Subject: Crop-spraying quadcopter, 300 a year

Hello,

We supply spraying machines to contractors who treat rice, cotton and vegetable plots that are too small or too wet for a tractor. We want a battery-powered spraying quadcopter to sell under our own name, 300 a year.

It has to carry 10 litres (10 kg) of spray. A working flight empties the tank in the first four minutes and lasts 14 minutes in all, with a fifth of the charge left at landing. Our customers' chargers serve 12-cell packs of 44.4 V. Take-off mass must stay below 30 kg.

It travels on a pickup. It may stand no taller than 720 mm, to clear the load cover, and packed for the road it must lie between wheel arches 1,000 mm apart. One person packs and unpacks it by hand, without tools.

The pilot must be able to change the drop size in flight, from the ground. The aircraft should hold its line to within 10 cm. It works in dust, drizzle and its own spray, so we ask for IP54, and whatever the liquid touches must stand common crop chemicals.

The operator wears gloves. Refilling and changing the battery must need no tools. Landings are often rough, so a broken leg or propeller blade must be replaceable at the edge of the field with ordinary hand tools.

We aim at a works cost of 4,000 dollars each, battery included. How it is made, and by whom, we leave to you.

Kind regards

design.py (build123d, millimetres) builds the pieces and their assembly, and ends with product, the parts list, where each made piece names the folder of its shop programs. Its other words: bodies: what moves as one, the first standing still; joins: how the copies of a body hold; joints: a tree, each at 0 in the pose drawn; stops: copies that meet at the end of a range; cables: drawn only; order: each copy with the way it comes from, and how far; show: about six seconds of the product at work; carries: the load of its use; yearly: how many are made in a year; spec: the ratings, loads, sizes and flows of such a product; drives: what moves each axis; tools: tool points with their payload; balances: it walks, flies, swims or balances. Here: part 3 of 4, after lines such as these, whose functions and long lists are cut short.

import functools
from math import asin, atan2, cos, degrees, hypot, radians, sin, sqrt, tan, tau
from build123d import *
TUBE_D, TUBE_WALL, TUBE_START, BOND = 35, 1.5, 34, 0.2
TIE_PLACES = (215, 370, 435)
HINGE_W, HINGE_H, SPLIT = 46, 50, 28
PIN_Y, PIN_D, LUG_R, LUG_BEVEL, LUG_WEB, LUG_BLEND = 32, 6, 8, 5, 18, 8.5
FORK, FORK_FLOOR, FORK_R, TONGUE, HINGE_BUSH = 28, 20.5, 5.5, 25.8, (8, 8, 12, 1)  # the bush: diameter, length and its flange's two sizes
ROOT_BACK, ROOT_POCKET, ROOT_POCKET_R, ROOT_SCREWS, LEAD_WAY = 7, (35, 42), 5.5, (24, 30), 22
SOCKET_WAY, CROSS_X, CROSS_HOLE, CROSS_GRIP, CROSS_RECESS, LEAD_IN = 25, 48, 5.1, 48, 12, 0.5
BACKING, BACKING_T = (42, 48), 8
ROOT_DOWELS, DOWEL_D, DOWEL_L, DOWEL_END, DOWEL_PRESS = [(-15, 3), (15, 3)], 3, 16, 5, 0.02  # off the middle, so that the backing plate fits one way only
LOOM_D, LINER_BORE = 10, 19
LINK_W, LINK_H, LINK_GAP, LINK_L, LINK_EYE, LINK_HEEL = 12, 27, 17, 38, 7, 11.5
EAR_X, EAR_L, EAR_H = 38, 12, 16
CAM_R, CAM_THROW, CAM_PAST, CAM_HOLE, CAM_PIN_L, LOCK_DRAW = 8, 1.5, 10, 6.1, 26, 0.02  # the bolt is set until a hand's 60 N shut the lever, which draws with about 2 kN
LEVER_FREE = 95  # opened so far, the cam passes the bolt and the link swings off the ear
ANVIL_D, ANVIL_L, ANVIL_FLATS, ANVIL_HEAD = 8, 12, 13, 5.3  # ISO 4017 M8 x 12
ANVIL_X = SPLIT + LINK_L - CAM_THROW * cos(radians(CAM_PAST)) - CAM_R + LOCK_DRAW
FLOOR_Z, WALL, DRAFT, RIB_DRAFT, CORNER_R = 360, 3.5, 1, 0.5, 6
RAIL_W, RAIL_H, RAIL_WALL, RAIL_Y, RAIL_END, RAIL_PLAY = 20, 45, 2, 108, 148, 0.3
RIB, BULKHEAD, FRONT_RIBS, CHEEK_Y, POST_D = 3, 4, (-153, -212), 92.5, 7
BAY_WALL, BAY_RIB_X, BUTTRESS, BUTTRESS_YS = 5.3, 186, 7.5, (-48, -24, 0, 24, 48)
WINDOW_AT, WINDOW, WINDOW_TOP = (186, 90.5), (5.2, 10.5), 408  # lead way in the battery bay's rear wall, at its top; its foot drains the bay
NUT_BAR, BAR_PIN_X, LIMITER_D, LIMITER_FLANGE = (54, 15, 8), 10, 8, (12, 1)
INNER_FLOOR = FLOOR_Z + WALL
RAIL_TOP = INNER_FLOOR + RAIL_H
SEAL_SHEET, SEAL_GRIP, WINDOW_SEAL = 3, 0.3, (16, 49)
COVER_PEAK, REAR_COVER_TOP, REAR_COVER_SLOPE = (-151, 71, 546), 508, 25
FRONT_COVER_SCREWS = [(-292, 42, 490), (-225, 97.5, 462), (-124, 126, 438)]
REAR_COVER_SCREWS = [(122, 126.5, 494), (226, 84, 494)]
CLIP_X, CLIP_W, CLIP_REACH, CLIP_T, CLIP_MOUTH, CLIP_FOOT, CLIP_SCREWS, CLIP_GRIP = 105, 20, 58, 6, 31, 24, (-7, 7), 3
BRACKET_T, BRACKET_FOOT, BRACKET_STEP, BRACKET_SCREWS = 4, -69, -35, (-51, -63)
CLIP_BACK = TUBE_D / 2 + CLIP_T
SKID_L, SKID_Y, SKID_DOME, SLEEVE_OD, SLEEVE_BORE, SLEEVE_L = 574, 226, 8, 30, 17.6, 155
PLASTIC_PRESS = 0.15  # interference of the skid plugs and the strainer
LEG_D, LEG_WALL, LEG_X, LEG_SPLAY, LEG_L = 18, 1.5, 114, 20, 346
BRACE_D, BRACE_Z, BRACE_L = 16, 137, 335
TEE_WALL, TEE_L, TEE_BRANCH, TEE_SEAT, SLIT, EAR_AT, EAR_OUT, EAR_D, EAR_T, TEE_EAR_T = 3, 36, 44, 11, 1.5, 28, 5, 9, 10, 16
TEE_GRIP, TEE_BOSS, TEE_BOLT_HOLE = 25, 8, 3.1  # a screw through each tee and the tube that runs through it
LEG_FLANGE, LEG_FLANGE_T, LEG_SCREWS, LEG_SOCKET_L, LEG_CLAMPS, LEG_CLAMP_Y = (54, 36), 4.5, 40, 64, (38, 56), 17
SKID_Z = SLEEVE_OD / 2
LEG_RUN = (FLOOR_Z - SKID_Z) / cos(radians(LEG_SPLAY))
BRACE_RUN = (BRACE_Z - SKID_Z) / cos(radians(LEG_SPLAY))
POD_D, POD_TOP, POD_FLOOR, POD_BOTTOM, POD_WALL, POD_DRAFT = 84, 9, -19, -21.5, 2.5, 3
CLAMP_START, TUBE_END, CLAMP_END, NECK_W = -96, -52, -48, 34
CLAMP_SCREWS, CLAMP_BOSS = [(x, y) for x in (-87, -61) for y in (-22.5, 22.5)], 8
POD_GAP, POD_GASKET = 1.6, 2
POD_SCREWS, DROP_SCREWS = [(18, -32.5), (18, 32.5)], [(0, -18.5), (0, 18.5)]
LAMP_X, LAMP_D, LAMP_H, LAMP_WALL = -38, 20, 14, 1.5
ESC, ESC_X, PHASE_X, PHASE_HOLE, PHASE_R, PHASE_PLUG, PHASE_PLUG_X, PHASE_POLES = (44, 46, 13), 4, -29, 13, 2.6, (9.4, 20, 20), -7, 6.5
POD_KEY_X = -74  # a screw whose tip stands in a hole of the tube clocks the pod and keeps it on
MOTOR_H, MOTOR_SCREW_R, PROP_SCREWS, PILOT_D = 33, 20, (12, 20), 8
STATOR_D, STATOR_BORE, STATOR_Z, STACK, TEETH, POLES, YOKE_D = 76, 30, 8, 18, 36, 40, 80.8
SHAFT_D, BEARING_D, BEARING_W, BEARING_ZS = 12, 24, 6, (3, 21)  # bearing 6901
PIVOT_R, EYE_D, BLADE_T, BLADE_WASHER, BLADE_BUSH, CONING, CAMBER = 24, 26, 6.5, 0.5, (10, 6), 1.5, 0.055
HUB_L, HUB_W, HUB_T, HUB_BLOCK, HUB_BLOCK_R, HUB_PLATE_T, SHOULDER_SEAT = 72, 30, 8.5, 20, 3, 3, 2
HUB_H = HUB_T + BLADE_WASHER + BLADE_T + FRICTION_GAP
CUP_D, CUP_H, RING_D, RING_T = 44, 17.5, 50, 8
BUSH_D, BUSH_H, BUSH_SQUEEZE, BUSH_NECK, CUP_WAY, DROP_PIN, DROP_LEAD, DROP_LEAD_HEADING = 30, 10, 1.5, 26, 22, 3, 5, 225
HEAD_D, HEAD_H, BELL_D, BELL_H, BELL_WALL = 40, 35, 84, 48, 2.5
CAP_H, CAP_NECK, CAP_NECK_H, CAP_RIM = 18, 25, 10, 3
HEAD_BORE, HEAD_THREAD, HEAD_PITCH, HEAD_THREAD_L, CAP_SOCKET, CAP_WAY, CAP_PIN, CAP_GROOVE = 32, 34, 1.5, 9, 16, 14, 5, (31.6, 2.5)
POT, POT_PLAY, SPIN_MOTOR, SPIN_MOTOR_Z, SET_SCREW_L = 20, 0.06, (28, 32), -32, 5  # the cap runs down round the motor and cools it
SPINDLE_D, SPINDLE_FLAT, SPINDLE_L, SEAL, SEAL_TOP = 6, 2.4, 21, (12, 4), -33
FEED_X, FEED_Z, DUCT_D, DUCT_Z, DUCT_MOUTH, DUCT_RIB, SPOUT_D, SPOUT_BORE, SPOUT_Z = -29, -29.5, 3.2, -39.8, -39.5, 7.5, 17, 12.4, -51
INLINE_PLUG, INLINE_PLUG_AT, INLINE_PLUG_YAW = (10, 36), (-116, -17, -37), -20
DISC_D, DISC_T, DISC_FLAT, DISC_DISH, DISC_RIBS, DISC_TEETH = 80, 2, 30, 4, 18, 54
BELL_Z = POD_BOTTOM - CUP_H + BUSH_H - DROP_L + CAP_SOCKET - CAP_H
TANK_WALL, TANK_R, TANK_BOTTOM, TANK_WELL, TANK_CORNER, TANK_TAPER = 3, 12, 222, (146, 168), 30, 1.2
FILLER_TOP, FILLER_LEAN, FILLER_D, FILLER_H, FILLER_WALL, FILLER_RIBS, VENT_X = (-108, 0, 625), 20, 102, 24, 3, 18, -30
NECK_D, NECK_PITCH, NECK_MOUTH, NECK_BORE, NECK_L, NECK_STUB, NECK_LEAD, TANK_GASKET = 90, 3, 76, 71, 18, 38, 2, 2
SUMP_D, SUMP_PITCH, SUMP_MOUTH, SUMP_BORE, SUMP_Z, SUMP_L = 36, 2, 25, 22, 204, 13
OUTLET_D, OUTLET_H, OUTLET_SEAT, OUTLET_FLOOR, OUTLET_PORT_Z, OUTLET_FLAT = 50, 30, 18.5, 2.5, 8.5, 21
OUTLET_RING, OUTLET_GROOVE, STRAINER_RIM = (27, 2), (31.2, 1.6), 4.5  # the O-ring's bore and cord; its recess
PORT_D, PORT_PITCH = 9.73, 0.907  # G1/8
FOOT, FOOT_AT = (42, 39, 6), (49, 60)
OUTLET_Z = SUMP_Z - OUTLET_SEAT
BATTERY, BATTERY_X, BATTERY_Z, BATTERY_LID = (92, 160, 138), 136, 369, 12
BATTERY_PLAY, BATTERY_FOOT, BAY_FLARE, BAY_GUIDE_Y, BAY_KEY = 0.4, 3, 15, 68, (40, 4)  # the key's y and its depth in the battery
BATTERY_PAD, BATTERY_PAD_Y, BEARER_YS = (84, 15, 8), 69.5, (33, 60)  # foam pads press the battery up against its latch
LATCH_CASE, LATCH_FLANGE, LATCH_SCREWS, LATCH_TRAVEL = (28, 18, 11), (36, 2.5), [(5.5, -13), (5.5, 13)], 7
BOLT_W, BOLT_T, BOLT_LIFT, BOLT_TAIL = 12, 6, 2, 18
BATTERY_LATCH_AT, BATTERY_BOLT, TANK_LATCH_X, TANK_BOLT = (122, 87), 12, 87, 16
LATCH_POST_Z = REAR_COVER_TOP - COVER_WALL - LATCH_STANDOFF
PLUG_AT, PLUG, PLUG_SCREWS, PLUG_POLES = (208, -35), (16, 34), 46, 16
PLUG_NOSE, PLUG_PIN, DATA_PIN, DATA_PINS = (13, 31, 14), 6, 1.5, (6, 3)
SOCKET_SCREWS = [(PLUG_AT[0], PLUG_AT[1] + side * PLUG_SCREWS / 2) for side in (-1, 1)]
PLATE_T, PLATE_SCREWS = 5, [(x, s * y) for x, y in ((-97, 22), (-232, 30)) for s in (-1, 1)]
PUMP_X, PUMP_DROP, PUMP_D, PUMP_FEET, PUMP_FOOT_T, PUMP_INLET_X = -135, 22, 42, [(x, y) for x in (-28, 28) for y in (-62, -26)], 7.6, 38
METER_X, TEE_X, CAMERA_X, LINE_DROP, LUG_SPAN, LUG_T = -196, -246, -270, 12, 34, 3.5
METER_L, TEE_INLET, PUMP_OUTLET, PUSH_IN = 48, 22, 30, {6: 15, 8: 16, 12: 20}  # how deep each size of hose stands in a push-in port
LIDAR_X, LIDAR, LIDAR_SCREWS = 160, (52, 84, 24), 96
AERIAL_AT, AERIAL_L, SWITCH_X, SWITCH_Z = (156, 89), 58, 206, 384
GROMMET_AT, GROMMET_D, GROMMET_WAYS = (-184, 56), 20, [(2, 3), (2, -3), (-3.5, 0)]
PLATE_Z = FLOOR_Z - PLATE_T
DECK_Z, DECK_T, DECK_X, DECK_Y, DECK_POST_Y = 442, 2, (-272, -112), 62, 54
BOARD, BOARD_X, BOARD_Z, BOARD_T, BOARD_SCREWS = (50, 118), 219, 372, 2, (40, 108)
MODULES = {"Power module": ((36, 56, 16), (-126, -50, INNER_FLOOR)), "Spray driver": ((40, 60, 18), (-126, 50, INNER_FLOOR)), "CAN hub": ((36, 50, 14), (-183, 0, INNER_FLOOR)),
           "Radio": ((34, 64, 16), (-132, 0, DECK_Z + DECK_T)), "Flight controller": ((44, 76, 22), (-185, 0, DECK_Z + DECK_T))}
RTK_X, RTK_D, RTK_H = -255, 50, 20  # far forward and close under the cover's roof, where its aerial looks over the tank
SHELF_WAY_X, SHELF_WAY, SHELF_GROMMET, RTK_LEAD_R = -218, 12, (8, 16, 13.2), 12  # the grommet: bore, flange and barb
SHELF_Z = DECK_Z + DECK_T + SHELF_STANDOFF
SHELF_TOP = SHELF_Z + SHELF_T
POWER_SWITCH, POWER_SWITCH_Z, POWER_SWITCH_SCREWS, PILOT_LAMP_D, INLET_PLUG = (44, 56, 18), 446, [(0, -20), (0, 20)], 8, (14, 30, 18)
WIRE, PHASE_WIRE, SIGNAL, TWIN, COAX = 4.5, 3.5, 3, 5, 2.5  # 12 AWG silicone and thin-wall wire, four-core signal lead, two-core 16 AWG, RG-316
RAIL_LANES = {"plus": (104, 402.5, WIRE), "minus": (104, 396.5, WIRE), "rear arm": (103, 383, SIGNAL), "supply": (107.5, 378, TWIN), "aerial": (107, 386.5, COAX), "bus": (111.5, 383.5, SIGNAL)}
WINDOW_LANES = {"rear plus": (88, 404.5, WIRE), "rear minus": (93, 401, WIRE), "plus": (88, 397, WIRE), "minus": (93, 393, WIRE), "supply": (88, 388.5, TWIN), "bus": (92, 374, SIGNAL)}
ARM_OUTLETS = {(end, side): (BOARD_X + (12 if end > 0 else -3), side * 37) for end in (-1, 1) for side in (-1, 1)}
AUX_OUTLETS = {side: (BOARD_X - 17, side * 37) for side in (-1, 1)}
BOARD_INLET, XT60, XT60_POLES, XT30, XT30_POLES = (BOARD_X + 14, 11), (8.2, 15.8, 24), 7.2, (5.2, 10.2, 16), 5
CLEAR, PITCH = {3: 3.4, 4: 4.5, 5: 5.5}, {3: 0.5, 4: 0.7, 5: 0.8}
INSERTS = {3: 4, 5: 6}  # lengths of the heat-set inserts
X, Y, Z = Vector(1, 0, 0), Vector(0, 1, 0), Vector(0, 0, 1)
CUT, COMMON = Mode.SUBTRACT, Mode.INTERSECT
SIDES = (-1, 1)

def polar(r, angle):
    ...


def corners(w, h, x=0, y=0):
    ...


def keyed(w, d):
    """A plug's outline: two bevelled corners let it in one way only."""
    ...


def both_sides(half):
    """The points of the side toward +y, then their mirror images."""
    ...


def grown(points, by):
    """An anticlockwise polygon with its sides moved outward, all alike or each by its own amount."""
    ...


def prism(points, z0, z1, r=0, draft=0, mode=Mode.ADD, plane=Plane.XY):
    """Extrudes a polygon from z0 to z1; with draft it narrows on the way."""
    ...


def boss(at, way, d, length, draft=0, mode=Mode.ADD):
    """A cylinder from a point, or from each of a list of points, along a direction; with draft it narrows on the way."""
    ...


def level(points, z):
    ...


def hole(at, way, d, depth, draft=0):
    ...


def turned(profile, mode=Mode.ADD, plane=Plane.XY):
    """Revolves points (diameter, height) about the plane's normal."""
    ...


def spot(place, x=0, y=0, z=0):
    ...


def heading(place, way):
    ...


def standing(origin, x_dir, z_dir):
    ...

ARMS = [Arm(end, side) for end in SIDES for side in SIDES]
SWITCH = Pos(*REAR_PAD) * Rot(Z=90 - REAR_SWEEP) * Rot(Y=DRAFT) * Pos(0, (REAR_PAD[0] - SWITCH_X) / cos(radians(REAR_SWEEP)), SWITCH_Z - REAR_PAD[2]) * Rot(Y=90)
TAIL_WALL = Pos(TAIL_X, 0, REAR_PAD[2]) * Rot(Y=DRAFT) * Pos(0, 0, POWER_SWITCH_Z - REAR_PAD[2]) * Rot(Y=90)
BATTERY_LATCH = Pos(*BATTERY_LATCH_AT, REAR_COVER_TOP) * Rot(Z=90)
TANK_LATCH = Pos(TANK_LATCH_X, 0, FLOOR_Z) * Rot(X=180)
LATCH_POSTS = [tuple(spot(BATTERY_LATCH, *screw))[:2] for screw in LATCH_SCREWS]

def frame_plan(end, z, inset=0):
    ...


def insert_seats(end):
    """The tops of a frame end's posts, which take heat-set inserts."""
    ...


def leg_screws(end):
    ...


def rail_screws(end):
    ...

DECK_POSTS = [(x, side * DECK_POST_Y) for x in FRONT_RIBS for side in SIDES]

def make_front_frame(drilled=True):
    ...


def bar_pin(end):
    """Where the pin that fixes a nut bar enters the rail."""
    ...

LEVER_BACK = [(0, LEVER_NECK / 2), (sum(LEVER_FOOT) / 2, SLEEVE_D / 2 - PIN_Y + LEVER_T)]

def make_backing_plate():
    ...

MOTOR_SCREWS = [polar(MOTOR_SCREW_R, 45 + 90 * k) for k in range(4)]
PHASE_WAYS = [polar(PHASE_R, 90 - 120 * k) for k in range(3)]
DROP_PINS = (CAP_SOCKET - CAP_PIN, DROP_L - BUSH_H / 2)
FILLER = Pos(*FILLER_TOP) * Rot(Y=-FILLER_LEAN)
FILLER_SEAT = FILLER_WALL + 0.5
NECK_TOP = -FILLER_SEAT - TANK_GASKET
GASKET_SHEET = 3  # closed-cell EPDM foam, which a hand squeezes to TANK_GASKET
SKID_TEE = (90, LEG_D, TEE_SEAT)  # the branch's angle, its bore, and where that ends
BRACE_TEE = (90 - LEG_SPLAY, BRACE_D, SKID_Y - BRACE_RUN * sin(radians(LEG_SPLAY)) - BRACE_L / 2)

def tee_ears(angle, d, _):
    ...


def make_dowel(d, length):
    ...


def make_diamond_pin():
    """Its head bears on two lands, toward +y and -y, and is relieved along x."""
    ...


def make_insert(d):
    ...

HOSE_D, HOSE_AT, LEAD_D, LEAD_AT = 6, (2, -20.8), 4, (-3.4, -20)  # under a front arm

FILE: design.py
def make_lead_seal(d, length, lead, ways=((0, 0),)):
    with BuildPart() as seal:
        boss((0, 0, 0), Z, d, length)
        chamfer(seal.edges().filter_by(GeomType.CIRCLE), 1)
        hole(level(ways, 0), Z, lead - 0.4, length)
    return seal.part


def make_grooved_pin(length):
    with BuildPart() as pin:
        Cylinder(DROP_PIN / 2, length)  # its three raised grooves are left out
        chamfer(pin.edges().filter_by(GeomType.CIRCLE), 0.4)
    return pin.part


def make_battery():
    w, d, h = BATTERY
    with BuildPart() as battery:
        prism(corners(w, d), 0, h, 6)
        chamfer(battery.edges().group_by(Axis.Z)[0], BATTERY_FOOT)
        prism(corners(w - 12, d, -6), h, h + BATTERY_LID, 6, 15)
        prism(corners(2 * BAY_KEY[1] + 2, RIB + 4, w / 2, BAY_KEY[0]), 0, h, mode=CUT)  # keyway
        catch = REAR_COVER_TOP + BOLT_LIFT - BATTERY_Z
        prism(corners(BOLT_W + 4, 2 * BATTERY_BOLT + 2, BATTERY_LATCH_AT[0] - BATTERY_X, BATTERY_LATCH_AT[1]), catch, h + BATTERY_LID, mode=CUT)  # the latch's notch
        with BuildSketch(Plane.YZ.offset(-7)):  # handle
            with Locations((0, h + 34)):
                RectangleRounded(110, 84, 24)
                RectangleRounded(88, 62, 13, mode=CUT)
        extrude(amount=14)
    return battery.part


def make_battery_pad():
    with BuildPart() as pad:
        prism(corners(*BATTERY_PAD[:2]), 0, BATTERY_PAD[2])
    return pad.part


def make_battery_socket():
    with BuildPart() as socket:
        prism(corners(*PLUG), -16, 10, 3)
        prism(corners(PLUG[0] + 4, PLUG_SCREWS + 9), 0, 4, 4)
        w, d, depth = PLUG_NOSE
        prism(keyed(w, d), 10, 10 - depth, mode=CUT)
        boss(level(both_sides([(0, PLUG_POLES / 2)]), 10 - depth), Z, PLUG_PIN, depth - 2)
        boss(level(corners(*DATA_PINS), 10 - depth), Z, DATA_PIN, depth / 2)
        hole(level(both_sides([(0, PLUG_SCREWS / 2)]), 0), Z, CLEAR[3], 4)
    return socket.part


def make_battery_plug():
    """The live side: its contacts are sleeves, sunk in a keyed nose."""
    w, d, depth = PLUG_NOSE
    with BuildPart() as plug:
        prism(corners(*PLUG), 10, 38, 3, 3)
        prism(grown(keyed(w, d), -0.15), 10, 10.5 - depth)
        hole(level(both_sides([(0, PLUG_POLES / 2)]), 10), -Z, PLUG_PIN + 0.06, depth)
        hole(level(corners(*DATA_PINS), 10), -Z, DATA_PIN + 0.1, depth)
    return plug.part


def make_board_plug(w, d, h):
    """A mated pair."""
    with BuildPart() as plug:
        prism(keyed(w, d), 0, h)
    return plug.part


def make_strainer():
    with BuildPart() as strainer:
        rim = SUMP_MOUTH + PLASTIC_PRESS  # it backs the O-ring, and the neck keeps it in
        turned([(18, -STRAINER_RIM), (rim, -STRAINER_RIM), (rim, -0.3), (21, -0.3), (19, 26), (0, 26), (0, 25), (17.6, 25)])
        for way in (X, Y):  # the mesh's open area
            hole([way * -12 + Z * z for z in (9, 15, 21)], way, 5, 24)
    return strainer.part


def make_outlet_coupling():
    with BuildPart() as coupling:
        turned([(6, -6), (PORT_D, -6), (PORT_D, 0), (15, 0), (15, 12), (17, 12), (17, 22), (15, 22), (15, 30), (12, 30), (12, 30 - PUSH_IN[12]), (6, 30 - PUSH_IN[12])])
    return coupling.part


def make_vent_valve():
    with BuildPart() as valve:
        turned([(2, 3), (10, 3), (14, 0), (8, 0), (8, -FILLER_WALL), (9.4, -FILLER_WALL), (7, -FILLER_WALL - 3), (2, -FILLER_WALL - 3)])
    return valve.part

def make_skid_plug():
    ribs = LEG_D - 2 * LEG_WALL + PLASTIC_PRESS  # barbed ribs, drawn as they lie in the tube
    with BuildPart() as plug:
        turned([(0, SKID_DOME), (SLEEVE_OD - 2, SKID_DOME), (SLEEVE_OD - 2, 0), (ribs, 0), (ribs, -12), (11, -12), (11, SKID_DOME - 3), (0, SKID_DOME - 3)])
        fillet(plug.edges().filter_by(GeomType.CIRCLE).sort_by(Axis.Z)[-1], SKID_DOME - 0.5)
    return plug.part


# Where each copy stands, in the order of assembly

PLACES, BODIES, ORDER, JOINS, JOINTS, STOPS, DRIVES = {}, {"frame": []}, [], [], [], [], []
FLIP = Rot(X=180)
SCREWS = [(3, 6), (3, 8), (3, 12), (3, 16), (3, 25), (3, 30), (4, 8), (4, 12), (4, 16), (5, 18)]


def copy(piece, places, body="frame"):
    names = []
    for place in places if isinstance(places, list) else [places]:
        PLACES.setdefault(piece, []).append(place)
        names.append(f"{piece}-{len(PLACES[piece])}")
    BODIES.setdefault(body, []).extend(names)
    return names


def step(steps, names, way, travel):
    steps.append({"put": names, "from": list(way), "travel": travel})


def put(steps, piece, places, travel, way=Z, body="frame", to=None, by=None):
    """Fits copies that come from `way`, seen from the first of them; to and by: what they are joined to, and how."""
    names = copy(piece, places, body)
    step(steps, names, heading(PLACES[piece][-len(names)], way), travel)
    JOINS.extend([name, to, by] for name in names if to)
    return names if isinstance(places, list) else names[0]


def screw(steps, d, length, places, body="frame"):
    return put(steps, f"Screw M{d}x{length}", places, length + 4, Z, body)


def heat_set(steps, d, places, moulding, body="frame"):
    put(steps, f"Insert M{d}", places, 2 * INSERTS[d], Z, body, moulding, "press")  # knurled and melted in


def bench(steps, name, built, way, travel):
    steps.append({"group": name, "steps": built})
    step(steps, ["@" + name], way, travel)


def lowered_first(steps, height):
    """What the last step fits is let down into the frame before it moves to its place."""
    last = steps.pop()
    steps.append({"put": last["put"], "path": [[v * last["travel"] for v in last["from"]], [0, 0, height]]})


def joint(name, kind, on, place, way=Z, **more):
    JOINTS.append({"name": name, "type": kind, "on": on, "moves": name, "at": list(place.position), "axis": list(heading(place, way)), **more})


def pattern(place, points, z, turn=Location()):
    return [place * Pos(x, y, z) * turn for x, y in points]


def sheet_place(side):
    """A rubber sheet across x; on the left it is turned over."""
    return standing((SEAL_SHEET * (1 - side) / 2, 0, 0), Y * side, X * side)


def fit_clip(arm, steps):
    face, built = arm.clip * Plane.YZ.location, []
    put(built, "Clip bracket", arm.clip, 10)
    arm.rest = put(built, "Arm clip", arm.clip, 20, X)
    points = [(y, 0) for y in CLIP_SCREWS]
    screw(built, 3, 12, pattern(face, points, CLIP_GRIP - CLIP_BACK))
    put(built, "Lock nut M3", pattern(face, points, -CLIP_BACK - BRACKET_T, FLIP), 12)
    bench(steps, arm.name + " clip", built, heading(arm.clip, X), 20)
    points = [(y, 0) for y in BRACKET_SCREWS]
    screw(steps, 3, 12, pattern(face, points, BRACKET_T - CLIP_REACH))
    put(steps, "Lock nut M3", pattern(face, points, -CLIP_REACH - WALL, FLIP), 10)


def fit_frame():
    for end, name in ((-1, "Front frame"), (1, "Rear frame")):
        steps = ORDER if end < 0 else []
        frame = put(steps, name, Location(), 10)
        heat_set(steps, 3, [Pos(*top) for top in insert_seats(end)], frame)
        for arm in ARMS:
            if arm.end == end:
                built = []
                plate = put(built, "Backing plate", arm.pad * standing((-WALL - BACKING_T, 0, 0), Y, X), 10)
                for pin, place in zip(("Root dowel", "Root diamond pin"), pattern(arm.root * Plane.YZ.location, ROOT_DOWELS, DOWEL_END - DOWEL_L)):
                    put(built, pin, place, DOWEL_L, to=plate, by="press")  # the diamond's lands stand square to the line between the two
                bench(steps, arm.name + " backing plate", built, heading(arm.root, -X), DOWEL_END + WALL + 1)  # it hangs in the wall by its pins
                lowered_first(steps, 130)
                arm.hinge = put(steps, "Hinge root", arm.root, 30, X)
                screw(steps, 5, 18, pattern(arm.root * Plane.YZ.location, corners(*ROOT_SCREWS), ROOT_BACK))
                put(steps, "Root grommet", arm.root * standing((1, 0, 0), Y, X), 40, to=arm.hinge, by="press")
            else:
                fit_clip(arm, steps)
        if end > 0:
            bench(ORDER, "rear frame", steps, X, 80)
        else:
            for side in SIDES:
                rail = []
                middle = Pos(0, side * RAIL_Y, INNER_FLOOR + RAIL_H / 2)
                box = put(rail, "Side rail", middle, 10)
                for way in SIDES:
                    bar = put(rail, "Nut bar", standing((way * LEG_X, side * RAIL_Y, INNER_FLOOR + RAIL_WALL), X * way, Z), 70, X)
                    put(rail, "Bar pin", middle * standing(bar_pin(way), X, Y) * Pos(Z=RAIL_W / 2), 25, to=bar, by="press")
                put(rail, "Rail plug", middle * Pos(RAIL_END - SEAL_SHEET, 0, 0) * sheet_place(side), 10, Z * side, to=box, by="glue")
                bench(ORDER, "left rail" if side < 0 else "right rail", rail, X, 80)
        put(ORDER, "Sunk screw M4x12", pattern(Location(), rail_screws(end), FLOOR_Z + 0.2, FLIP), 16)  # the frame stays whole when a leg is changed


def fit_landing_gear():
    def bolt(steps, length, grip, seats):
        screw(steps, 3, length, [seat * Pos(Z=grip / 2) for seat in seats])
        put(steps, "Lock nut M3", [seat * FLIP * Pos(Z=grip / 2) for seat in seats], 12)

    braces = {}
    for side in SIDES:
        up = Vector(0, -side * sin(radians(LEG_SPLAY)), cos(radians(LEG_SPLAY)))
        skid_steps, feet = [], []
        skid = put(skid_steps, "Skid", standing((-SKID_L / 2, side * SKID_Y, SKID_Z), X.cross(up), X), 10)
        for end in SIDES:
            foot = Vector(end * LEG_X, side * SKID_Y, SKID_Z)
            top, knee = standing(foot + up * LEG_RUN, X * side, up), standing(foot + up * BRACE_RUN, up, X * side)
            socket = put(ORDER, "Leg socket", top, 20, -Z)
            seats = pattern(Location(), [p for p in leg_screws(end) if p[1] * side > 0], FLOOR_Z - LEG_FLANGE_T, FLIP)
            put(ORDER, "Compression limiter", seats, 12)  # the screws are tightened on metal, not on the nylon
            screw(ORDER, 5, 18, [seat * Pos(Z=LIMITER_FLANGE[1]) for seat in seats])
            leg = put(ORDER, "Leg", standing(foot + up * TEE_SEAT, X, up), 70, -Z, to=socket, by="clamp")
            screw(ORDER, 3, 16, [top * Pos(EAR_T / 2 + 0.1, LEG_CLAMP_Y, -z) * Rot(Y=90) for z in LEG_CLAMPS])
            put(ORDER, "Lock nut M3", [top * Pos(-EAR_T / 2 - 0.1, LEG_CLAMP_Y, -z) * Rot(Y=-90) for z in LEG_CLAMPS], 10)
            if side < 0:
                braces[end] = put(ORDER, "Brace", standing((end * LEG_X, -BRACE_L / 2, BRACE_Z), X, Y), 40)
            tees = [put(ORDER, piece, knee, 20, way, to=braces[end], by="clamp") for piece, way in (("Brace tee right", Z), ("Brace tee left", -Z))]
            bolt(ORDER, 30, TEE_GRIP, [knee])
            bolt(ORDER, 25, TEE_EAR_T, [knee * ear for ear in tee_ears(*BRACE_TEE)])
            feet.append(standing(foot, X * -end, up.cross(X * end)))
            tees.append(put(skid_steps, "Skid tee", feet[-1], SKID_L / 2 - LEG_X + TEE_L, -X, to=skid, by="clamp"))
            bolt(skid_steps, 30, TEE_GRIP, feet[-1:])
            JOINS.extend([tee, leg, "clamp"] for tee in tees)
            tip = standing((end * SKID_L / 2, side * SKID_Y, SKID_Z), Y, X * end)
            put(skid_steps, "Skid sleeve", tip * Pos(Z=-SLEEVE_L), SLEEVE_L + 10, to=skid, by="press")
            put(skid_steps, "Skid plug", tip, 20, to=skid, by="press")
        bench(ORDER, "left skid" if side < 0 else "right skid", skid_steps, -up, 50)
        for place in feet:
            bolt(ORDER, 25, TEE_EAR_T, [place * ear for ear in tee_ears(*SKID_TEE)])


# Where each pressure hose starts and ends
METER_HOSE = (METER_X + METER_L / 2 - PUSH_IN[8], PUMP_X - PUMP_OUTLET + PUSH_IN[8])
TEE_HOSE = (TEE_X + TEE_INLET - PUSH_IN[8], METER_X - METER_L / 2 + PUSH_IN[8])
LIQUID_SENSOR = Pos(PUMP_X + PUMP_INLET_X, 0, PLATE_Z - LINE_DROP - 24)


def fit_plumbing():
    steps, line, head = [], Pos(Z=PLATE_Z - LINE_DROP), Pos(PUMP_X, 0, PLATE_Z - PUMP_DROP)
    put(steps, "Pump plate", Pos(Z=PLATE_Z), 10)
    pump = copy("Pump body", head) + copy("Pump rotor", head, "pump")
    step(steps, pump, -Z, 20)
    screw(steps, 4, 12, pattern(Pos(PUMP_X, 0, 0), PUMP_FEET, PLATE_Z - PUMP_FOOT_T, FLIP))
    joint("pump", "hinge", "frame", head * Pos(0, -40, 0), Y)
    DRIVES.append({"joint": "pump", "by": pump, "rated": 0.15, "peak": 0.3, "speed": 18000})
    last = pump[0]
    for hose, hose_x, piece, x, lug_x in (("Meter hose", METER_HOSE[0], "Flow meter", METER_X, 0), ("Tee hose", TEE_HOSE[0], "Valve tee", TEE_X, 12)):
        last = put(steps, hose, line * standing((hose_x, 0, 0), Y, X), 20, -Z, to=last, by="press")  # held by the ports' push-in collets
        last = put(steps, piece, line * Pos(x, 0, 0), 20, -X, to=last, by="press")
        screw(steps, 3, 8, pattern(Location(), both_sides([(x + lug_x, LUG_SPAN / 2)]), PLATE_Z - LUG_T, FLIP))
    put(steps, "Liquid sensor", LIQUID_SENSOR, 20, -Z, to=pump[0], by="clamp")
    put(steps, "Camera", line * Pos(CAMERA_X, 0, 0), 40, -Z)
    screw(steps, 3, 8, pattern(Location(), both_sides([(CAMERA_X + 4, LUG_SPAN / 2)]), PLATE_Z - LUG_T, FLIP))
    bench(ORDER, "pump unit", steps, -Z, 60)
    screw(ORDER, 4, 8, pattern(Location(), PLATE_SCREWS, INNER_FLOOR))


AERIAL_PLUGS = {side: Pos(AERIAL_AT[0], side * AERIAL_AT[1], INNER_FLOOR + 3) * Rot(Z=side * 20) for side in SIDES}
MAIN_SWITCH = TAIL_WALL * Pos(Z=-WALL)
SWITCH_INLET = MAIN_SWITCH * standing((-6, POWER_SWITCH[1] / 2, -POWER_SWITCH[2] / 2 + 1), Z, Y)


def fit_electrics():
    put(ORDER, "Grommet", pattern(Location(), both_sides([GROMMET_AT]), FLOOR_Z), 10, -Z, to="Front frame-1", by="snap")
    put(ORDER, "Lidar", Pos(LIDAR_X, 0, FLOOR_Z), 20, -Z)
    screw(ORDER, 3, 8, pattern(Location(), both_sides([(LIDAR_X, LIDAR_SCREWS / 2)]), INNER_FLOOR))
    put(ORDER, "Aerial", pattern(Location(), both_sides([AERIAL_AT]), FLOOR_Z), 15, -Z)
    put(ORDER, "Aerial nut", pattern(Location(), both_sides([AERIAL_AT]), INNER_FLOOR), 10)
    put(ORDER, "Aerial plug", list(AERIAL_PLUGS.values()), 10)
    for side in SIDES:
        foot = Pos(BAY_RIB_X + BAY_WALL / 2, side * WINDOW_AT[1], INNER_FLOOR) * Rot(Y=-RIB_DRAFT)
        put(ORDER, "Window seal left" if side < 0 else "Window seal right", foot * Pos(Z=WINDOW_SEAL[1] / 2 - SEAL_GRIP) * sheet_place(side), 130, Y, to="Rear frame-1", by="glue")
    put(ORDER, "Battery pad", pattern(Location(), both_sides([(BATTERY_X, BATTERY_PAD_Y)]), INNER_FLOOR), 130, to="Rear frame-1", by="glue")
    put(ORDER, "Safety switch", SWITCH, 20)
    put(ORDER, "Switch nut", SWITCH * FLIP * Pos(Z=WALL), 10)
    steps = []
    board = put(steps, "Distribution board", Pos(BOARD_X, 0, BOARD_Z), 10)
    put(steps, "Arm outlet", pattern(Location(), ARM_OUTLETS.values(), BOARD_Z + BOARD_T), 10, to=board, by="solder")
    put(steps, "Auxiliary outlet", pattern(Location(), AUX_OUTLETS.values(), BOARD_Z + BOARD_T), 10, to=board, by="solder")
    bench(ORDER, "distribution board", steps, Z, 140)
    screw(ORDER, 3, 6, pattern(Location(), corners(*BOARD_SCREWS, BOARD_X), BOARD_Z + BOARD_T))
    steps = []
    switch = put(steps, "Power switch", MAIN_SWITCH, 10)  # its two output leads are soldered to the board on the bench, and it is let down with it
    put(steps, "Inlet plug", SWITCH_INLET, 10, to=switch, by="solder")
    bench(ORDER, "power switch", steps, heading(MAIN_SWITCH, -Z), 8)
    lowered_first(ORDER, 70)
    put(ORDER, "Sealing screw", pattern(TAIL_WALL, POWER_SWITCH_SCREWS, 0), 12)
    for name, (_, at) in MODULES.items():
        if name == "Radio":
            put(ORDER, "Deck", Pos(Z=DECK_Z), 70)
            put(ORDER, "Shelf standoff", pattern(Location(), DECK_POSTS, DECK_Z + DECK_T), 60)
        put(ORDER, name, Pos(*at), 100, to="Deck-1" if at[2] > DECK_Z else "Front frame-1", by="glue")  # on a pad that peels off
    steps = []
    shelf = put(steps, "Receiver shelf", Pos(Z=SHELF_Z), 10)
    put(steps, "Shelf grommet", Pos(SHELF_WAY_X, 0, SHELF_TOP), 10, to=shelf, by="snap")
    bench(ORDER, "receiver shelf", steps, Z, 30)
    put(ORDER, "Lock nut M3", pattern(Location(), DECK_POSTS, SHELF_TOP), 12)
    put(ORDER, "RTK receiver", Pos(RTK_X, 0, SHELF_TOP), 60, to=shelf, by="glue")  # on a pad that peels off


ATOMIZER_PLUG = Pos(*INLINE_PLUG_AT) * Rot(Z=INLINE_PLUG_YAW) * standing((0, 0, 0), Z, X)
PHASE_SOCKET = standing((PHASE_PLUG_X, (ESC[1] + PHASE_PLUG[0]) / 2, POD_FLOOR + POD_WALL + PHASE_PLUG[1] / 2), Y, X)


def fit_atomizer(arm, arm_steps, body):
    head, disc, steps = arm.pod * Pos(Z=BELL_Z), arm.name + " disc", []
    cap = put(steps, "Atomizer cap", head, 10, Z, body)
    put(steps, "Cap grommet", head * Pos(Z=SPIN_MOTOR_Z + SPIN_MOTOR[1]), 25, Z, body, cap, "press")
    motor = copy("Disc motor", head * Pos(Z=SPIN_MOTOR_Z), body) + copy("Disc spindle", head * Pos(Z=SPIN_MOTOR_Z), disc)
    step(steps, motor, heading(head, -Z), 40)  # bedded in heat-conducting paste
    put(steps, "Set screw M4x5", head * standing((SPIN_MOTOR[0] / 2 + SET_SCREW_L, 0, -POT / 2), Y, X), 10, Z, body)
    put(steps, "Cap O-ring", head * Pos(Z=-POT - CAP_GROOVE[1] / 2), 35, -Z, body)
    built = []
    bell = put(built, "Atomizer bell", head, 10, Z, body)
    heat_set(built, 5, head * Pos(FEED_X, 0, FEED_Z), bell, body)
    put(built, "Spindle seal", head * Pos(Z=SEAL_TOP - SEAL[1]), 20, Z, body, bell, "press")
    put(built, "Set screw M4x5", head * standing((DUCT_MOUTH, 0, DUCT_Z), Y, -X), 10, Z, body)  # set with thread sealant
    put(built, "Feed fitting", head * Pos(FEED_X, 0, FEED_Z) * Rot(Z=30), 20, Z, body)
    bench(steps, arm.name + " atomizer bell", built, heading(head, -Z), 35)  # the bell is turned on; the motor and its lead stand still
    put(steps, "Atomizer disc", head * Pos(Z=SPIN_MOTOR_Z - SPINDLE_L), 15, -Z, disc)
    put(steps, "Button screw M3x8", head * Pos(Z=SPIN_MOTOR_Z - SPINDLE_L - DISC_T) * FLIP, 12, Z, disc)
    foot = head * Pos(Z=CAP_H - CAP_SOCKET)
    tube = put(steps, "Drop tube", foot, 25, Z, body, cap, "glue")
    put(steps, "Cap pin", foot * standing((0, 0, DROP_PINS[0]), Y, X), 30, Z, body, cap, "press")
    mouth = arm.pod * Pos(Z=POD_BOTTOM - CUP_H)
    put(steps, "Drop ring", mouth * FLIP, 30, -Z, body)
    put(steps, "Drop bush", mouth, 30, Z, body)
    put(steps, "Hanger pin", foot * standing((0, 0, DROP_PINS[1]), Y, X), 32, Z, body, tube, "press")  # longer than the ring's bore is wide
    cup = put(steps, "Drop cup", mouth, 20, Z, body)
    put(steps, "Lead sleeve", mouth * Rot(Z=DROP_LEAD_HEADING) * standing((CUP_D / 2, 0, (CUP_H + BUSH_H) / 2), Y, X), 16, Z, body, cup, "snap")
    bench(arm_steps, arm.name + " atomizer", steps, heading(head, -Z), 20)
    put(arm_steps, "Atomizer plug", arm.pod * ATOMIZER_PLUG, 20, -X, body)
    screw(arm_steps, 3, 30, pattern(mouth, DROP_SCREWS, -RING_T, FLIP), body)
    joint(disc, "hinge", body, head * Pos(Z=-HEAD_H))
    DRIVES.append({"joint": disc, "by": motor, "rated": 0.08, "peak": 0.1, "speed": 84000})


def hinge_screw(pivot):
    put(ORDER, "Hinge screw", pivot * Pos(Z=-HINGE_H / 2), 65)
    put(ORDER, "Lock nut M5", pivot * Pos(Z=-HINGE_H / 2) * FLIP, 12)


def lock_swings():
    """The lever opens until its back meets the bolt's head, the link until its heel meets the fork's floor."""
    (_, y0), (x1, y1) = LEVER_BACK
    lean, corner = atan2(y1 - y0, x1), (ANVIL_X - SPLIT - LINK_L, ANVIL_FLATS / sqrt(3))
    lever = atan2(corner[1], corner[0]) - asin(y0 * cos(lean) / hypot(*corner)) - lean
    link = asin((PIN_Y - FORK_FLOOR) / hypot(LINK_HEEL, LINK_W / 2)) - atan2(LINK_W / 2, LINK_HEEL)
    return round(degrees(lever), 1), round(degrees(link), 1)


LEVER_OPEN, LINK_OPEN = lock_swings()


def fit_lock(arm, socket, anvil):
    swing, lock, axle, steps = arm.name + " link", arm.name + " lock", arm.link * Pos(LINK_L, 0, 0), []
    link = put(steps, "Lock link", arm.link * Pos(0, LINK_W / 2, 0) * Rot(X=90), 10, Z, swing)
    lever = put(steps, "Lock lever", axle * Pos(Z=-EAR_H / 2), 25, Y, lock)
    put(steps, "Lock pin", axle * Pos(Z=-CAM_PIN_L / 2), 30, Z, swing, link, "press")
    bench(ORDER, lock, steps, heading(arm.link, Y), 25)
    hinge_screw(arm.root * Pos(SPLIT, -arm.hand * PIN_Y, 0))
    joint(swing, "hinge", "frame", arm.link, range=[-1, LINK_OPEN], after={lock: LEVER_FREE})
    joint(lock, "hinge", swing, axle, range=[0, LEVER_OPEN], holds_by=[lever, anvil])
    STOPS.extend({"joint": name, "at": at, "between": pair} for name, at, pair in (
        (swing, -1, [lever, socket]), (swing, LINK_OPEN, [link, arm.hinge]), (lock, 0, [lever, socket]), (lock, LEVER_OPEN, [lever, anvil])))


def unlocked(arm):
    return {arm.name + " lock": LEVER_FREE, arm.name + " link": LINK_OPEN}


def fit_arm(arm):
    body, rotor, pivot, steps, drive = arm.name + " arm", arm.name + " rotor", arm.root * arm.pivot, [], []
    socket = put(steps, "Arm socket", arm.socket, 10, X, body)
    for turn in (Location(), FLIP):
        put(steps, "Hinge bush", pivot * turn * Pos(Z=TONGUE / 2), 25, Z, body, socket, "press")
    anvil = put(steps, "Lock bolt", arm.link * standing((ANVIL_X - ANVIL_HEAD - SPLIT, 0, 0), Y, X), 16, Z, body)
    put(steps, "Loom liner", arm.root * standing((SPLIT, 0, 0), Y, -X), 20, Z, body, socket, "snap")
    tube = put(steps, arm.tube, arm.root * standing((TUBE_START, 0, 0), Z, X), 100, Z, body, socket, "glue")
    for turn in (Location(), FLIP):
        put(steps, "Button screw M5x8", arm.root * turn * Pos(CROSS_X, 0, CROSS_GRIP / 2), 12, Z, body)
    pan = put(steps, "Pod pan", arm.pod, 30, -Z, body, tube, "clamp")
    put(steps, "Button screw M5x8", arm.pod * FLIP * Pos(POD_KEY_X, 0, CROSS_GRIP / 2), 12, Z, body)
    floor = arm.pod * Pos(Z=POD_FLOOR + POD_WALL)
    lens = put(steps, "Green lens" if arm.end < 0 else "Violet lens", floor * Pos(LAMP_X, 0, 0), 40, Z, body, pan, "glue")
    put(steps, "Lamp", floor * Pos(LAMP_X, 0, LAMP_WALL), 30, Z, body, lens, "glue")
    controller = put(steps, "Speed controller", floor * Pos(ESC_X, 0, 0), 30, Z, body, pan, "glue")  # bedded in heat-conducting potting
    put(steps, "Phase plug", arm.pod * PHASE_SOCKET, 30, Y, body, controller, "solder")
    put(steps, "Pod gasket", arm.pod * Pos(Z=-POD_GASKET / 2), 25, Z, body)
    mount = put(drive, "Motor mount", arm.pod, 10, Z, body, tube, "clamp")
    base = arm.pod * Pos(Z=POD_TOP)
    put(drive, "Phase grommet", base * Pos(PHASE_X, 0, -4), 10, Z, body, mount, "press")
    arm.spinner = base * Rot(Z=arm.propeller)
    fixed = [copy(piece, base, body)[0] for piece in ("Motor base", "Motor stator", "Motor winding")] + copy("Motor bearing outer ring", [base * Pos(Z=z) for z in BEARING_ZS], body)
    moving = [copy(piece, arm.spinner, rotor)[0] for piece in ("Motor bell", "Motor magnets", "Motor shaft")] + copy("Motor bearing inner ring", [base * Pos(Z=z) for z in BEARING_ZS], rotor)
    step(drive, fixed + moving, heading(base, Z), 20)
    screw(drive, 4, 8, pattern(arm.pod, MOTOR_SCREWS, POD_TOP - POD_WALL, FLIP), body)
    bench(steps, arm.name + " drive", drive, heading(base, Z), 30)
    screw(steps, 4, 16, pattern(arm.pod, CLAMP_SCREWS, CLAMP_BOSS), body)
    screw(steps, 3, 25, pattern(arm.pod, POD_SCREWS, POD_FLOOR, FLIP), body)
    if arm.end < 0:
        fit_atomizer(arm, steps, body)
        ties = copy("Cable tie", [arm.root * Pos(x, 0, 0) for x in TIE_PLACES], body)
        steps.append({"put": ties, "in_place": "tied"})
        JOINS.extend([tie, tube, "tie"] for tie in ties)
    bench(ORDER, body, steps, heading(arm.root, X), 30)
    hinge_screw(pivot)
    fit_lock(arm, socket, anvil)
    joint(body, "hinge", "frame", pivot, Z * arm.hand, range=[0, round(arm.fold, 1)], after=before_folding(arm), holds_by=[arm.rest, tube])
    joint(rotor, "hinge", body, base)
    STOPS.extend([{"joint": body, "at": 0, "between": [socket, arm.hinge]}, {"joint": body, "at": round(arm.fold, 1), "between": [tube, arm.rest]}])
    DRIVES.append({"joint": rotor, "by": [fixed[1], moving[1]], "rated": 2.5, "peak": 5, "speed": 27000})


def before_folding(arm):
    """The rear arm folds first, its propeller along it and the front one's across; then the front blades are laid together."""
    front, rear = (a for a in ARMS if a.side == arm.side)
    moves = {**unlocked(rear), rear.name + " rotor": -rear.propeller, front.name + " rotor": 90 - front.propeller}
    if arm is front:
        moves |= {rear.name + " arm": round(rear.fold, 1), front.name + " blade 1": -80, front.name + " blade 2": 80, **unlocked(front)}
    return moves


def fit_propeller(arm):
    rotor, seat = arm.name + " rotor", arm.spinner * Pos(Z=MOTOR_H)
    corner = (HUB_BLOCK / 2 - HUB_BLOCK_R - PIVOT_R, HUB_W / 2 - HUB_BLOCK_R)
    swing = round(degrees(atan2(corner[1], corner[0]) - asin((EYE_D / 2 + HUB_BLOCK_R) / hypot(*corner))), 1)
    hub = put(ORDER, "Propeller hub", seat, 15, Z, rotor)
    pivots = [seat * Rot(Z=turn) * Pos(PIVOT_R, 0, HUB_T) for turn in (0, 180)]
    put(ORDER, "Blade washer", pivots, 15, Z, rotor)
    for k, pivot in enumerate(pivots, 1):
        name = f"{arm.name} blade {k}"
        eye = pivot * Pos(Z=BLADE_WASHER + BLADE_T / 2)
        leaf = put(ORDER, "Blade CCW" if arm.hand < 0 else "Blade CW", eye, 15, Z, name)  # blades are weighed and paired to 0.1 g, and each rotor is balanced
        put(ORDER, "Blade bush", eye * Pos(Z=-BLADE_BUSH[1] / 2), 12, Z, name, leaf, "press")
        spring = put(ORDER, "Blade friction washer", pivot * Pos(Z=BLADE_WASHER + BLADE_T), 10, Z, rotor)
        joint(name, "hinge", rotor, pivot, range=[-swing, swing], holds_by=[spring, leaf])
        STOPS.extend({"joint": name, "at": way * swing, "between": [leaf, hub]} for way in SIDES)
    put(ORDER, "Hub plate", seat * Pos(Z=HUB_H), 10, Z, rotor)
    put(ORDER, "Blade screw", [pivot * Pos(Z=-SHOULDER_SEAT) for pivot in pivots], 25, Z, rotor)
    screw(ORDER, 3, 25, pattern(seat, corners(*PROP_SCREWS), HUB_H + HUB_PLATE_T), rotor)


def fit_covers():
    wall = frame_plan(-1, INNER_FLOOR)[0][0]
    put(ORDER, "Rail seal", [Pos(wall, side * RAIL_Y, INNER_FLOOR) * Rot(Y=DRAFT) * Plane.YZ.location for side in SIDES], 80, Y, to="Front frame-1", by="glue")
    put(ORDER, "Latch standoff", pattern(Location(), LATCH_POSTS, LATCH_POST_Z), 60)
    put(ORDER, "Front gasket", Location(), 30, to="Front frame-1", by="glue")
    put(ORDER, "Rear gasket", Location(), 30, to="Rear frame-1", by="glue")
    put(ORDER, "Front cover", Location(), 80)
    put(ORDER, "Button screw M3x8", [Pos(*seat) for seat in both_sides(FRONT_COVER_SCREWS)], 30)
    steps, top = [], Pos(Z=REAR_COVER_TOP)
    cover = put(steps, "Rear cover", Location(), 10)
    heat_set(steps, 3, pattern(top, SOCKET_SCREWS, 0), cover)
    put(steps, "Battery socket", top * Pos(*PLUG_AT, 0), 25)
    screw(steps, 3, 8, pattern(top, SOCKET_SCREWS, 4))
    bench(ORDER, "rear cover", steps, Z, 30)
    put(ORDER, "Button screw M3x8", [Pos(*seat) for seat in both_sides(REAR_COVER_SCREWS)], 15)


def fit_latch(piece, place):
    """A sprung bolt: what comes in pushes it aside by its slope, and a thumb draws it back."""
    name = piece.lower()
    case, bolt = copy(piece + " case", place) + copy(piece, place, name)
    step(ORDER, [case, bolt], heading(place, Z), 60)
    joint(name, "slide", "frame", place * Pos(Z=BOLT_LIFT + BOLT_T / 2), X, range=[0, LATCH_TRAVEL], holds_by=[case, bolt])
    STOPS.extend({"joint": name, "at": at, "between": [bolt, case]} for at in (0, LATCH_TRAVEL))
    return bolt, {bolt: list(heading(place, X) * LATCH_TRAVEL)}


def fit_tank():
    bolt, drawn_back = fit_latch("Tank latch", TANK_LATCH)
    screw(ORDER, 3, 12, pattern(TANK_LATCH, LATCH_SCREWS, -WALL, FLIP))
    put(ORDER, "Lock nut M3", pattern(TANK_LATCH, LATCH_SCREWS, LATCH_FLANGE[1]), 12)
    steps = []
    tank = put(steps, "Tank", Location(), 10, Z, "tank")
    for x, y in corners(2 * FOOT_AT[0], 2 * FOOT_AT[1]):
        out = Vector(x / FOOT_AT[0], y / FOOT_AT[1]).normalized()
        put(steps, "Tank foot", standing((x, y, TANK_BOTTOM), Z.cross(out), out), 10, -Y, "tank", tank, "weld")
    put(steps, "Filler neck", FILLER * Pos(Z=NECK_TOP), 10, Z, "tank", tank, "weld")
    put(steps, "Sump neck", Pos(Z=SUMP_Z) * FLIP, 10, Z, "tank", tank, "weld")  # clocked, so that the tightened cap's port looks at the pump
    outlet, filler = [], []
    cap = put(outlet, "Outlet cap", Pos(Z=OUTLET_Z), 10, Z, "tank")
    put(outlet, "Strainer", Pos(Z=OUTLET_Z + OUTLET_SEAT), 20, Z, "tank", cap, "press")
    put(outlet, "Outlet O-ring", Pos(Z=SUMP_Z - OUTLET_GROOVE[1] / 2), 30, Z, "tank")
    bench(steps, "outlet", outlet, -Z, 45)
    put(steps, "Outlet coupling", standing((-OUTLET_FLAT, 0, OUTLET_Z + OUTLET_PORT_Z), Y, -X), 12, Z, "tank")
    cap = put(filler, "Filler cap", FILLER, 10, Z, "filler cap")
    put(filler, "Filler gasket", FILLER * Pos(Z=-FILLER_SEAT - GASKET_SHEET), 30, -Z, "filler cap", cap, "press")
    put(filler, "Vent valve", FILLER * Pos(VENT_X, 0, 0), 12, Z, "filler cap", cap, "snap")
    bench(steps, "filler", filler, heading(FILLER, Z), 30)
    bench(ORDER, "tank", steps, Z, 400)
    ORDER[-1]["aside"] = drawn_back
    joint("tank", "slide", "frame", Pos(Z=RAIL_TOP), range=[0, 400], comes_out=True, after={"tank latch": LATCH_TRAVEL}, holds_by=[bolt, tank])  # its hose is uncoupled first
    joint("filler cap", "screw", "tank", FILLER, range=[0, 2520], pitch=NECK_PITCH, comes_out=True)


def fit_battery():
    bolt, drawn_back = fit_latch("Battery latch", BATTERY_LATCH)
    screw(ORDER, 3, 12, pattern(BATTERY_LATCH, LATCH_SCREWS, LATCH_FLANGE[1]))  # through the cover, into the standoffs
    battery = put(ORDER, "Battery", Pos(BATTERY_X, 0, BATTERY_Z), 160, Z, "battery")
    ORDER[-1]["aside"] = drawn_back
    put(ORDER, "Battery plug", Pos(*PLUG_AT, REAR_COVER_TOP), 20, Z, "battery plug")
    joint("battery plug", "slide", "frame", Pos(*PLUG_AT, REAR_COVER_TOP), range=[0, 20], loose=True)  # its sprung contacts grip it
    joint("battery", "slide", "frame", Pos(BATTERY_X, 0, BATTERY_Z), range=[0, 160], comes_out=True, after={"battery latch": LATCH_TRAVEL}, holds_by=[bolt, battery])


fit_frame()
fit_landing_gear()
fit_plumbing()
fit_electrics()
for each in ARMS:
    fit_arm(each)
fit_covers()
fit_tank()
for each in ARMS:
    fit_propeller(each)
fit_battery()


# Leads and hoses. A way is a list of stops: a point, or a point and the direction there.

CABLES = []
COIL_START, COIL_R, COIL_PITCH, COIL_QUARTERS = 105, 10.5, 90, 15
RED, DARK, GREY = "#c0281e rubber", "black rubber", "#8a8c90 plastic"


def on(body, place, *stops):
    stops = [stop if len(stop) == 2 else (stop, None) for stop in stops]
    return [(body, spot(place, *point), None if way is None else heading(place, way)) for point, way in stops]


def inboard(side, *stops):
    """Stops on the frame, given for the right side."""
    flip = lambda v: (tuple(v)[0], side * tuple(v)[1], tuple(v)[2])
    return on("frame", Location(), *[tuple(map(flip, stop)) if len(stop) == 2 else flip(stop) for stop in stops])


def lead(d, finish, way):
    through = []
    for k, (body, point, direction) in enumerate(way):
        if direction is None:
            direction = (point - way[k - 1][1]).normalized() + (way[k + 1][1] - point).normalized()
        through.append([body, [round(v, 1) for v in point], [round(v, 3) for v in direction.normalized()]])
    CABLES.append({"d": d, "finish": finish, "through": through})


def top_of(module, x, y, way):
    (_, _, h), at = MODULES[module]
    return on("frame", Pos(*at), ((x, y, h), Z * way))


def through_rail(side, lane):
    y, z, _ = RAIL_LANES[lane]
    return inboard(side, ((RAIL_END, y, z), -X), ((FRONT_RIBS[0] + 2, y, z), -X))


def through_window(side, lane):
    y, z, _ = WINDOW_LANES[lane]
    return inboard(side, ((BAY_RIB_X + (BAY_WALL + SEAL_SHEET) / 2, y, z), (-1, 0.2, 0)))


def into_loom(arm, y, z):
    return on("frame", arm.root, ((-WALL - BACKING_T + 2, y, z), X))

def loom(arm):
    """One braided sleeve round an arm's three leads. It is heat-set to a coil, which gives 86 mm for the 60 that folding takes and draws them back."""
    body = arm.name + " arm"
    coils = [((COIL_START + k * COIL_PITCH / 4, *polar(COIL_R, 90 * k + 225)), (COIL_PITCH, *polar(tau * COIL_R, 90 * k + 315))) for k in range(COIL_QUARTERS + 1)]
    return (into_loom(arm, 0, 0) + on("frame", arm.root, ((ROOT_BACK, 0, 0), X)) + on(body, arm.root, ((TUBE_START + 4, 0, 0), X), *coils)
            + on(body, arm.pod, ((TUBE_END, -5, -5), X), ((ESC_X - ESC[0] / 2 + 1, -11, -9), X)))


def wire_arm(arm):
    side, body, top = arm.side, arm.name + " arm", BOARD_Z + BOARD_T + XT60[2]
    x, y = ARM_OUTLETS[arm.end, 1]
    for pole, lane, finish in ((1, "plus", RED), (-1, "minus", DARK)):
        way = inboard(side, ((x, y - XT60_POLES / 2 * pole, top), Z))
        if arm.end < 0:
            lane_y, z, _ = RAIL_LANES[lane]
            way += inboard(side, ((x - 3, y + 18, top + 18 + 3.6 * pole), (-0.3, 1, 0))) + through_window(side, lane) + through_rail(side, lane)[:1]
            way += inboard(side, ((-110, lane_y + 6, z), -X), ((FRONT_RIBS[0], lane_y, z), (-1, -0.5, 0)), ((-169, 98, z - 2), (-1, 0, -0.2)))
        else:
            way += inboard(side, ((x - 11, y + 20, top + 29 + 3.6 * pole), (-0.7, 1, 0))) + through_window(side, "rear " + lane) + inboard(side, ((156 + 2.6 * pole, 88, 425), Z))
        lead(WIRE, finish, way + into_loom(arm, -1.2 * arm.hand, 2.3 * pole))
    way = top_of("CAN hub", 4 + 5 * arm.end, 20 * side, 1)
    if arm.end < 0:
        way += inboard(side, ((-178, 42, 396), (0.4, 1, 0)), (-173, 86, 385))
    else:
        y, z, _ = RAIL_LANES["rear arm"]
        way += inboard(side, ((-168, 36, 389), (0.5, 1, 0)), ((-161, 90, z), Y), ((-150, y, z), X), ((RAIL_END, y, z), X), ((160, 95, 393), (0, -0.6, 1)), (152, 86, 410), ((146, 90, 428), (0, 0.4, 1)))
    lead(SIGNAL, GREY, way + into_loom(arm, 3 * arm.hand, 0))
    lead(LOOM_D, DARK, loom(arm))
    for k, (x, y) in enumerate(PHASE_WAYS):  # the motor's three phases, long enough to be plugged in while the pod's halves stand apart
        lead(PHASE_WIRE, DARK, on(body, arm.pod, ((PHASE_X + x, y, POD_TOP + STATOR_Z - 2.5), -Z), ((PHASE_X + x, y, POD_TOP - 4), -Z), ((PHASE_X + x, 13, -5.5 - 3 * k), (0.15, 1, 0)))
             + on(body, arm.pod * PHASE_SOCKET, ((0, (1 - k) * PHASE_POLES, 0), Z)))
    lead(1.5, GREY, on(body, arm.pod, ((ESC_X - ESC[0] / 2 + 1, -2, -12), -X), ((LAMP_X + 4, -2, -12.6), -X)))


def wire_atomizer(arm):
    side, body = arm.side, arm.name + " arm"

    def tied(y, z, bight, sag, aside):
        """A bight under the hinge gives the slack for folding. Between the first two ties it swings aside, to lie in the clip's mouth when the arm is folded."""
        first, *others = [((x, y, z), X) for x in TIE_PLACES]
        mouth = (sum(TIE_PLACES[:2]) / 2, *polar(hypot(y, z) + 8, -90 - arm.hand * aside))
        return on("frame", arm.root, (bight[0], y, bight[1])) + on(body, arm.root, (110, y, sag), first, (mouth, X), *others)

    lead(HOSE_D, "clear", inboard(side, ((TEE_X, 33 - PUSH_IN[HOSE_D], PLATE_Z - LINE_DROP), Y), ((TEE_X, 36, PLATE_Z - LINE_DROP), Y)) + tied(*HOSE_AT, (-30, -66), -48, 52)
         + on(body, arm.pod, (-58, 0, -55), ((FEED_X, 0, -200), -Z), ((FEED_X, 0, BELL_Z + FEED_Z + 4), -Z)))
    x, y = GROMMET_AT
    entry, inward = POD_BOTTOM - (CUP_H - BUSH_H) / 2, (*polar(-1, DROP_LEAD_HEADING), 0)
    lead(LEAD_D, DARK, top_of("Spray driver", -8, 20 * side, 1) + inboard(1, ((FRONT_RIBS[0], 68 if side > 0 else 5, 433), (-1, -0.1 if side > 0 else -1.5, 0)))
         + inboard(side, ((x + 2, y + 3, 395), -Z), ((x + 2, y + 3, FLOOR_Z - 2), -Z), ((x - 1, y + 22, 343), Y)) + tied(*LEAD_AT, (10, -52), -64, 52 + 14 * arm.hand)[:-1]
         + on(body, arm.pod * ATOMIZER_PLUG, ((0, 0, 1), Z)))
    lead(LEAD_D, DARK, on(body, arm.pod * ATOMIZER_PLUG, ((0, 0, INLINE_PLUG[1] - 1), Z))
         + on(body, arm.pod, ((*polar(34, DROP_LEAD_HEADING), entry), inward), ((*polar(9, DROP_LEAD_HEADING), entry), inward),
              ((3, 6, entry - 15), -Z), ((0, 4, BELL_Z + CAP_H - CAP_PIN + 3), -Z), ((0, 0, BELL_Z + SPIN_MOTOR_Z + SPIN_MOTOR[1]), -Z)))


def wire_frame():
    board, deck, (high, wide, thick) = BOARD_Z + BOARD_T, DECK_Z + DECK_T, POWER_SWITCH
    for pole, d in ((1, 7), (0, SIGNAL), (-1, 7)):  # 8 AWG, and the pack's data lead between them
        x, y = PLUG_AT[0], PLUG_AT[1] + pole * PLUG_POLES / 2
        lead(d, DARK, on("battery", Location(), ((BATTERY_X - 22, y + 10, BATTERY_Z + BATTERY[2] + BATTERY_LID), Z), ((BATTERY_X - 22, y + 10, 562), Z), ((BATTERY_X + 18, y + 5, 598), X))
             + on("battery plug", Location(), ((x, y, REAR_COVER_TOP + 38), -Z)))
    for pole, finish in ((1, RED), (-1, DARK)):  # a loop lets the cover be lifted 90 mm, to reach the inlet plug
        x, y, z = PLUG_AT[0], PLUG_AT[1] + pole * PLUG_POLES / 2, SWITCH_INLET.position.Z + pole * PLUG_POLES / 2
        lead(7, finish, inboard(1, ((x, y, REAR_COVER_TOP - 16), -Z), ((x - 7, 4, z), (-0.15, 1, 0)), ((x - 11, 48, z), Y), ((x + 10, 69, z), X))
             + on("frame", SWITCH_INLET, ((0, -pole * PLUG_POLES / 2, INLET_PLUG[2]), -Z)))
        lead(7, finish, on("frame", MAIN_SWITCH, ((high / 2, pole * BOARD_INLET[1], -thick / 2), X)) + inboard(1, ((BOARD_INLET[0], pole * BOARD_INLET[1], board), -Z)))
    lead(SIGNAL, GREY, inboard(1, ((PLUG_AT[0] + 5, PLUG_AT[1], REAR_COVER_TOP - 16), -Z), (208, -60, 470), ((202, -72, 450), -Z), ((214, -72, 438), X), ((234, -58, 446), Y))
         + on("frame", MAIN_SWITCH, ((0, -wide / 2, -thick / 2), Y)))
    for side, module in ((-1, "Power module"), (1, "Spray driver")):
        x, y = AUX_OUTLETS[1]
        lead(TWIN, DARK, inboard(side, ((x, y, board + XT30[2]), Z), ((x, y + 16, board + XT30[2] + 15), Y)) + through_window(side, "supply") + through_rail(side, "supply")
             + inboard(side, ((-169, 88, 383), (-0.2, -1, 0.4)), ((-172, 76, 412), Z), ((FRONT_RIBS[0], 76, 431), X)) + top_of(module, 6, 22 * side, -1))
        lead(COAX, DARK, on("frame", AERIAL_PLUGS[side], ((7, 0, 9), X)) + inboard(side, ((168, 104, 386), (-0.6, 1, 0.6))) + through_rail(side, "aerial")  # aerial to radio
             + inboard(side, (-166, 98, 388), (-184, 72, 410), ((-175, 52, DECK_Z), Z), ((-150, 46, deck + 12), X), ((-135, 32, deck + 8), -Y)))
    to_hub = lambda side: through_rail(side, "bus") + inboard(side, (-172, 100, 384), (-194, 70, 390), ((-196, 36, 393), -Y)) + top_of("CAN hub", -12, 20 * side, -1)
    lead(SIGNAL, RED, on("frame", SWITCH, ((0, 0, -12), -Z)) + inboard(1, (200, 68, 386), (208, 50, 390), (209, 26, 396), ((222, 3, 408), (1, -0.3, 0.2)))
         + on("frame", MAIN_SWITCH, ((high / 2, -2, -thick / 2), -X)))
    lead(SIGNAL, GREY, on("frame", MAIN_SWITCH, ((high / 2, 22, -thick / 2 + 3), X)) + inboard(1, ((240, 44, 395), (0, 1, -0.6)), (222, 68, 378), (204, 84, 371))
         + through_window(1, "bus") + inboard(1, (170, 104, 375)) + to_hub(1))
    lead(SIGNAL, DARK, inboard(-1, ((LIDAR_X + 17, LIDAR[1] / 2 - 1, 348), Y), ((*WINDOW_AT, FLOOR_Z + 2), Z), (170, 104, 375)) + to_hub(-1))
    x, y = GROMMET_AT
    lead(LEAD_D, DARK, inboard(-1, ((PUMP_X - 20, 46, PLATE_Z - PUMP_DROP), -X), ((x + 2, y - 3, PLATE_Z), Z), ((x + 2, y - 3, 390), Z), ((FRONT_RIBS[0], 8, 433), (1, -1.5, 0)))
         + top_of("Spray driver", 4, -22, -1))
    lead(SIGNAL, GREY, inboard(1, ((METER_X, 13, 342), Y), ((x + 2, y - 3, PLATE_Z), Z), ((x + 2, y - 3, 400), Z), ((FRONT_RIBS[0], 44, 431), X)) + top_of("Spray driver", -8, -4, -1))
    lead(SIGNAL, DARK, on("frame", LIQUID_SENSOR, ((0, 20, 7), Y)) + inboard(1, ((-130, 45, 330), -X), ((-174, 45, 334), -X), ((x - 3.5, y, FLOOR_Z - 2), Z), ((x - 3.5, y, 404), Z), ((FRONT_RIBS[0], 38, 436), X))
         + top_of("Spray driver", -2, -12, -1))
    lead(SIGNAL, DARK, inboard(-1, ((CAMERA_X - 4, 12, 342), Y), (-255, 44, 352), (-205, 55, 344), ((x - 3.5, y, FLOOR_Z - 2), Z), ((x - 4, y - 4, DECK_Z), Z), ((-165, 44, deck + 26), X))
         + top_of("Radio", -6, -22, -1))
    for k, finish in ((-1, RED), (1, DARK)):  # 20 AWG
        lead(2, finish, top_of("Power module", -8, 8 - k, 1) + inboard(-1, ((-138, 42 + k, 420), (-0.3, 0, 1)), ((FRONT_RIBS[0], 44 + k, 430), -X), ((-182, 53 + k, 431), -X),
                                                                    ((-195 - k, 52, DECK_Z + 2), Z), ((-196 - k, 38, deck + 12), -Y)))
    lead(SIGNAL, GREY, top_of("CAN hub", -8, 8, 1) + inboard(1, ((-193, 52, DECK_Z), Z), ((-193, 38, deck + 12), -Y)))
    lead(SIGNAL, GREY, top_of("CAN hub", 10, 8, 1) + inboard(1, ((FRONT_RIBS[0], 26, 438), (1, 0.5, 0))) + top_of("Spray driver", 8, -6, -1))
    upper, lower = SHELF_TOP + 8, deck + 8  # receiver and radio to the flight controller
    lead(SIGNAL, GREY, inboard(1, ((RTK_X + RTK_D / 2, 0, upper), X), ((SHELF_WAY_X, 0, upper - RTK_LEAD_R), -Z), ((SHELF_WAY_X, 0, lower + RTK_LEAD_R), -Z), ((-206, 0, lower), X)))
    lead(SIGNAL, GREY, inboard(1, ((-164, 0, lower), X), ((-148, 0, lower), X)))
    port = OUTLET_Z + OUTLET_PORT_Z
    lead(12, "clear", on("tank", Location(), ((-OUTLET_FLAT - 11, 0, port), -X), ((-OUTLET_FLAT - 31, 0, port), -X))
         + inboard(1, ((-88, 0, port + 42), (-0.1, 0, 1)), ((PUMP_X + PUMP_INLET_X, 0, 315), Z), ((PUMP_X + PUMP_INLET_X, 0, PLATE_Z - LINE_DROP - 7), Z)))
    lead(5, "#cfc9c2 plastic", on("filler cap", FILLER, ((VENT_X, 0, 3), Z), ((-50, 0, 24), -X), ((-70, 0, 2), -Z), ((-60, 0, -26), (0.8, 0, -1))))  # breather


for each in ARMS:
    wire_arm(each)
    if each.end < 0:
        wire_atomizer(each)
wire_frame()


def copies(piece, part):
    return [place * part for place in PLACES[piece]]


if __name__ == "__main__":
    assembly = Compound(children=[
        *copies("Front frame", make_front_frame()),  # Front frame
        *copies("Insert M3", make_insert(3)),  # Insert M3
        *copies("Backing plate", make_backing_plate()),  # Backing plate
        *copies("Root dowel", make_dowel(DOWEL_D, DOWEL_L)),  # Root dowel
        *copies("Root diamond pin", make_diamond_pin()),  # Root diamond pin
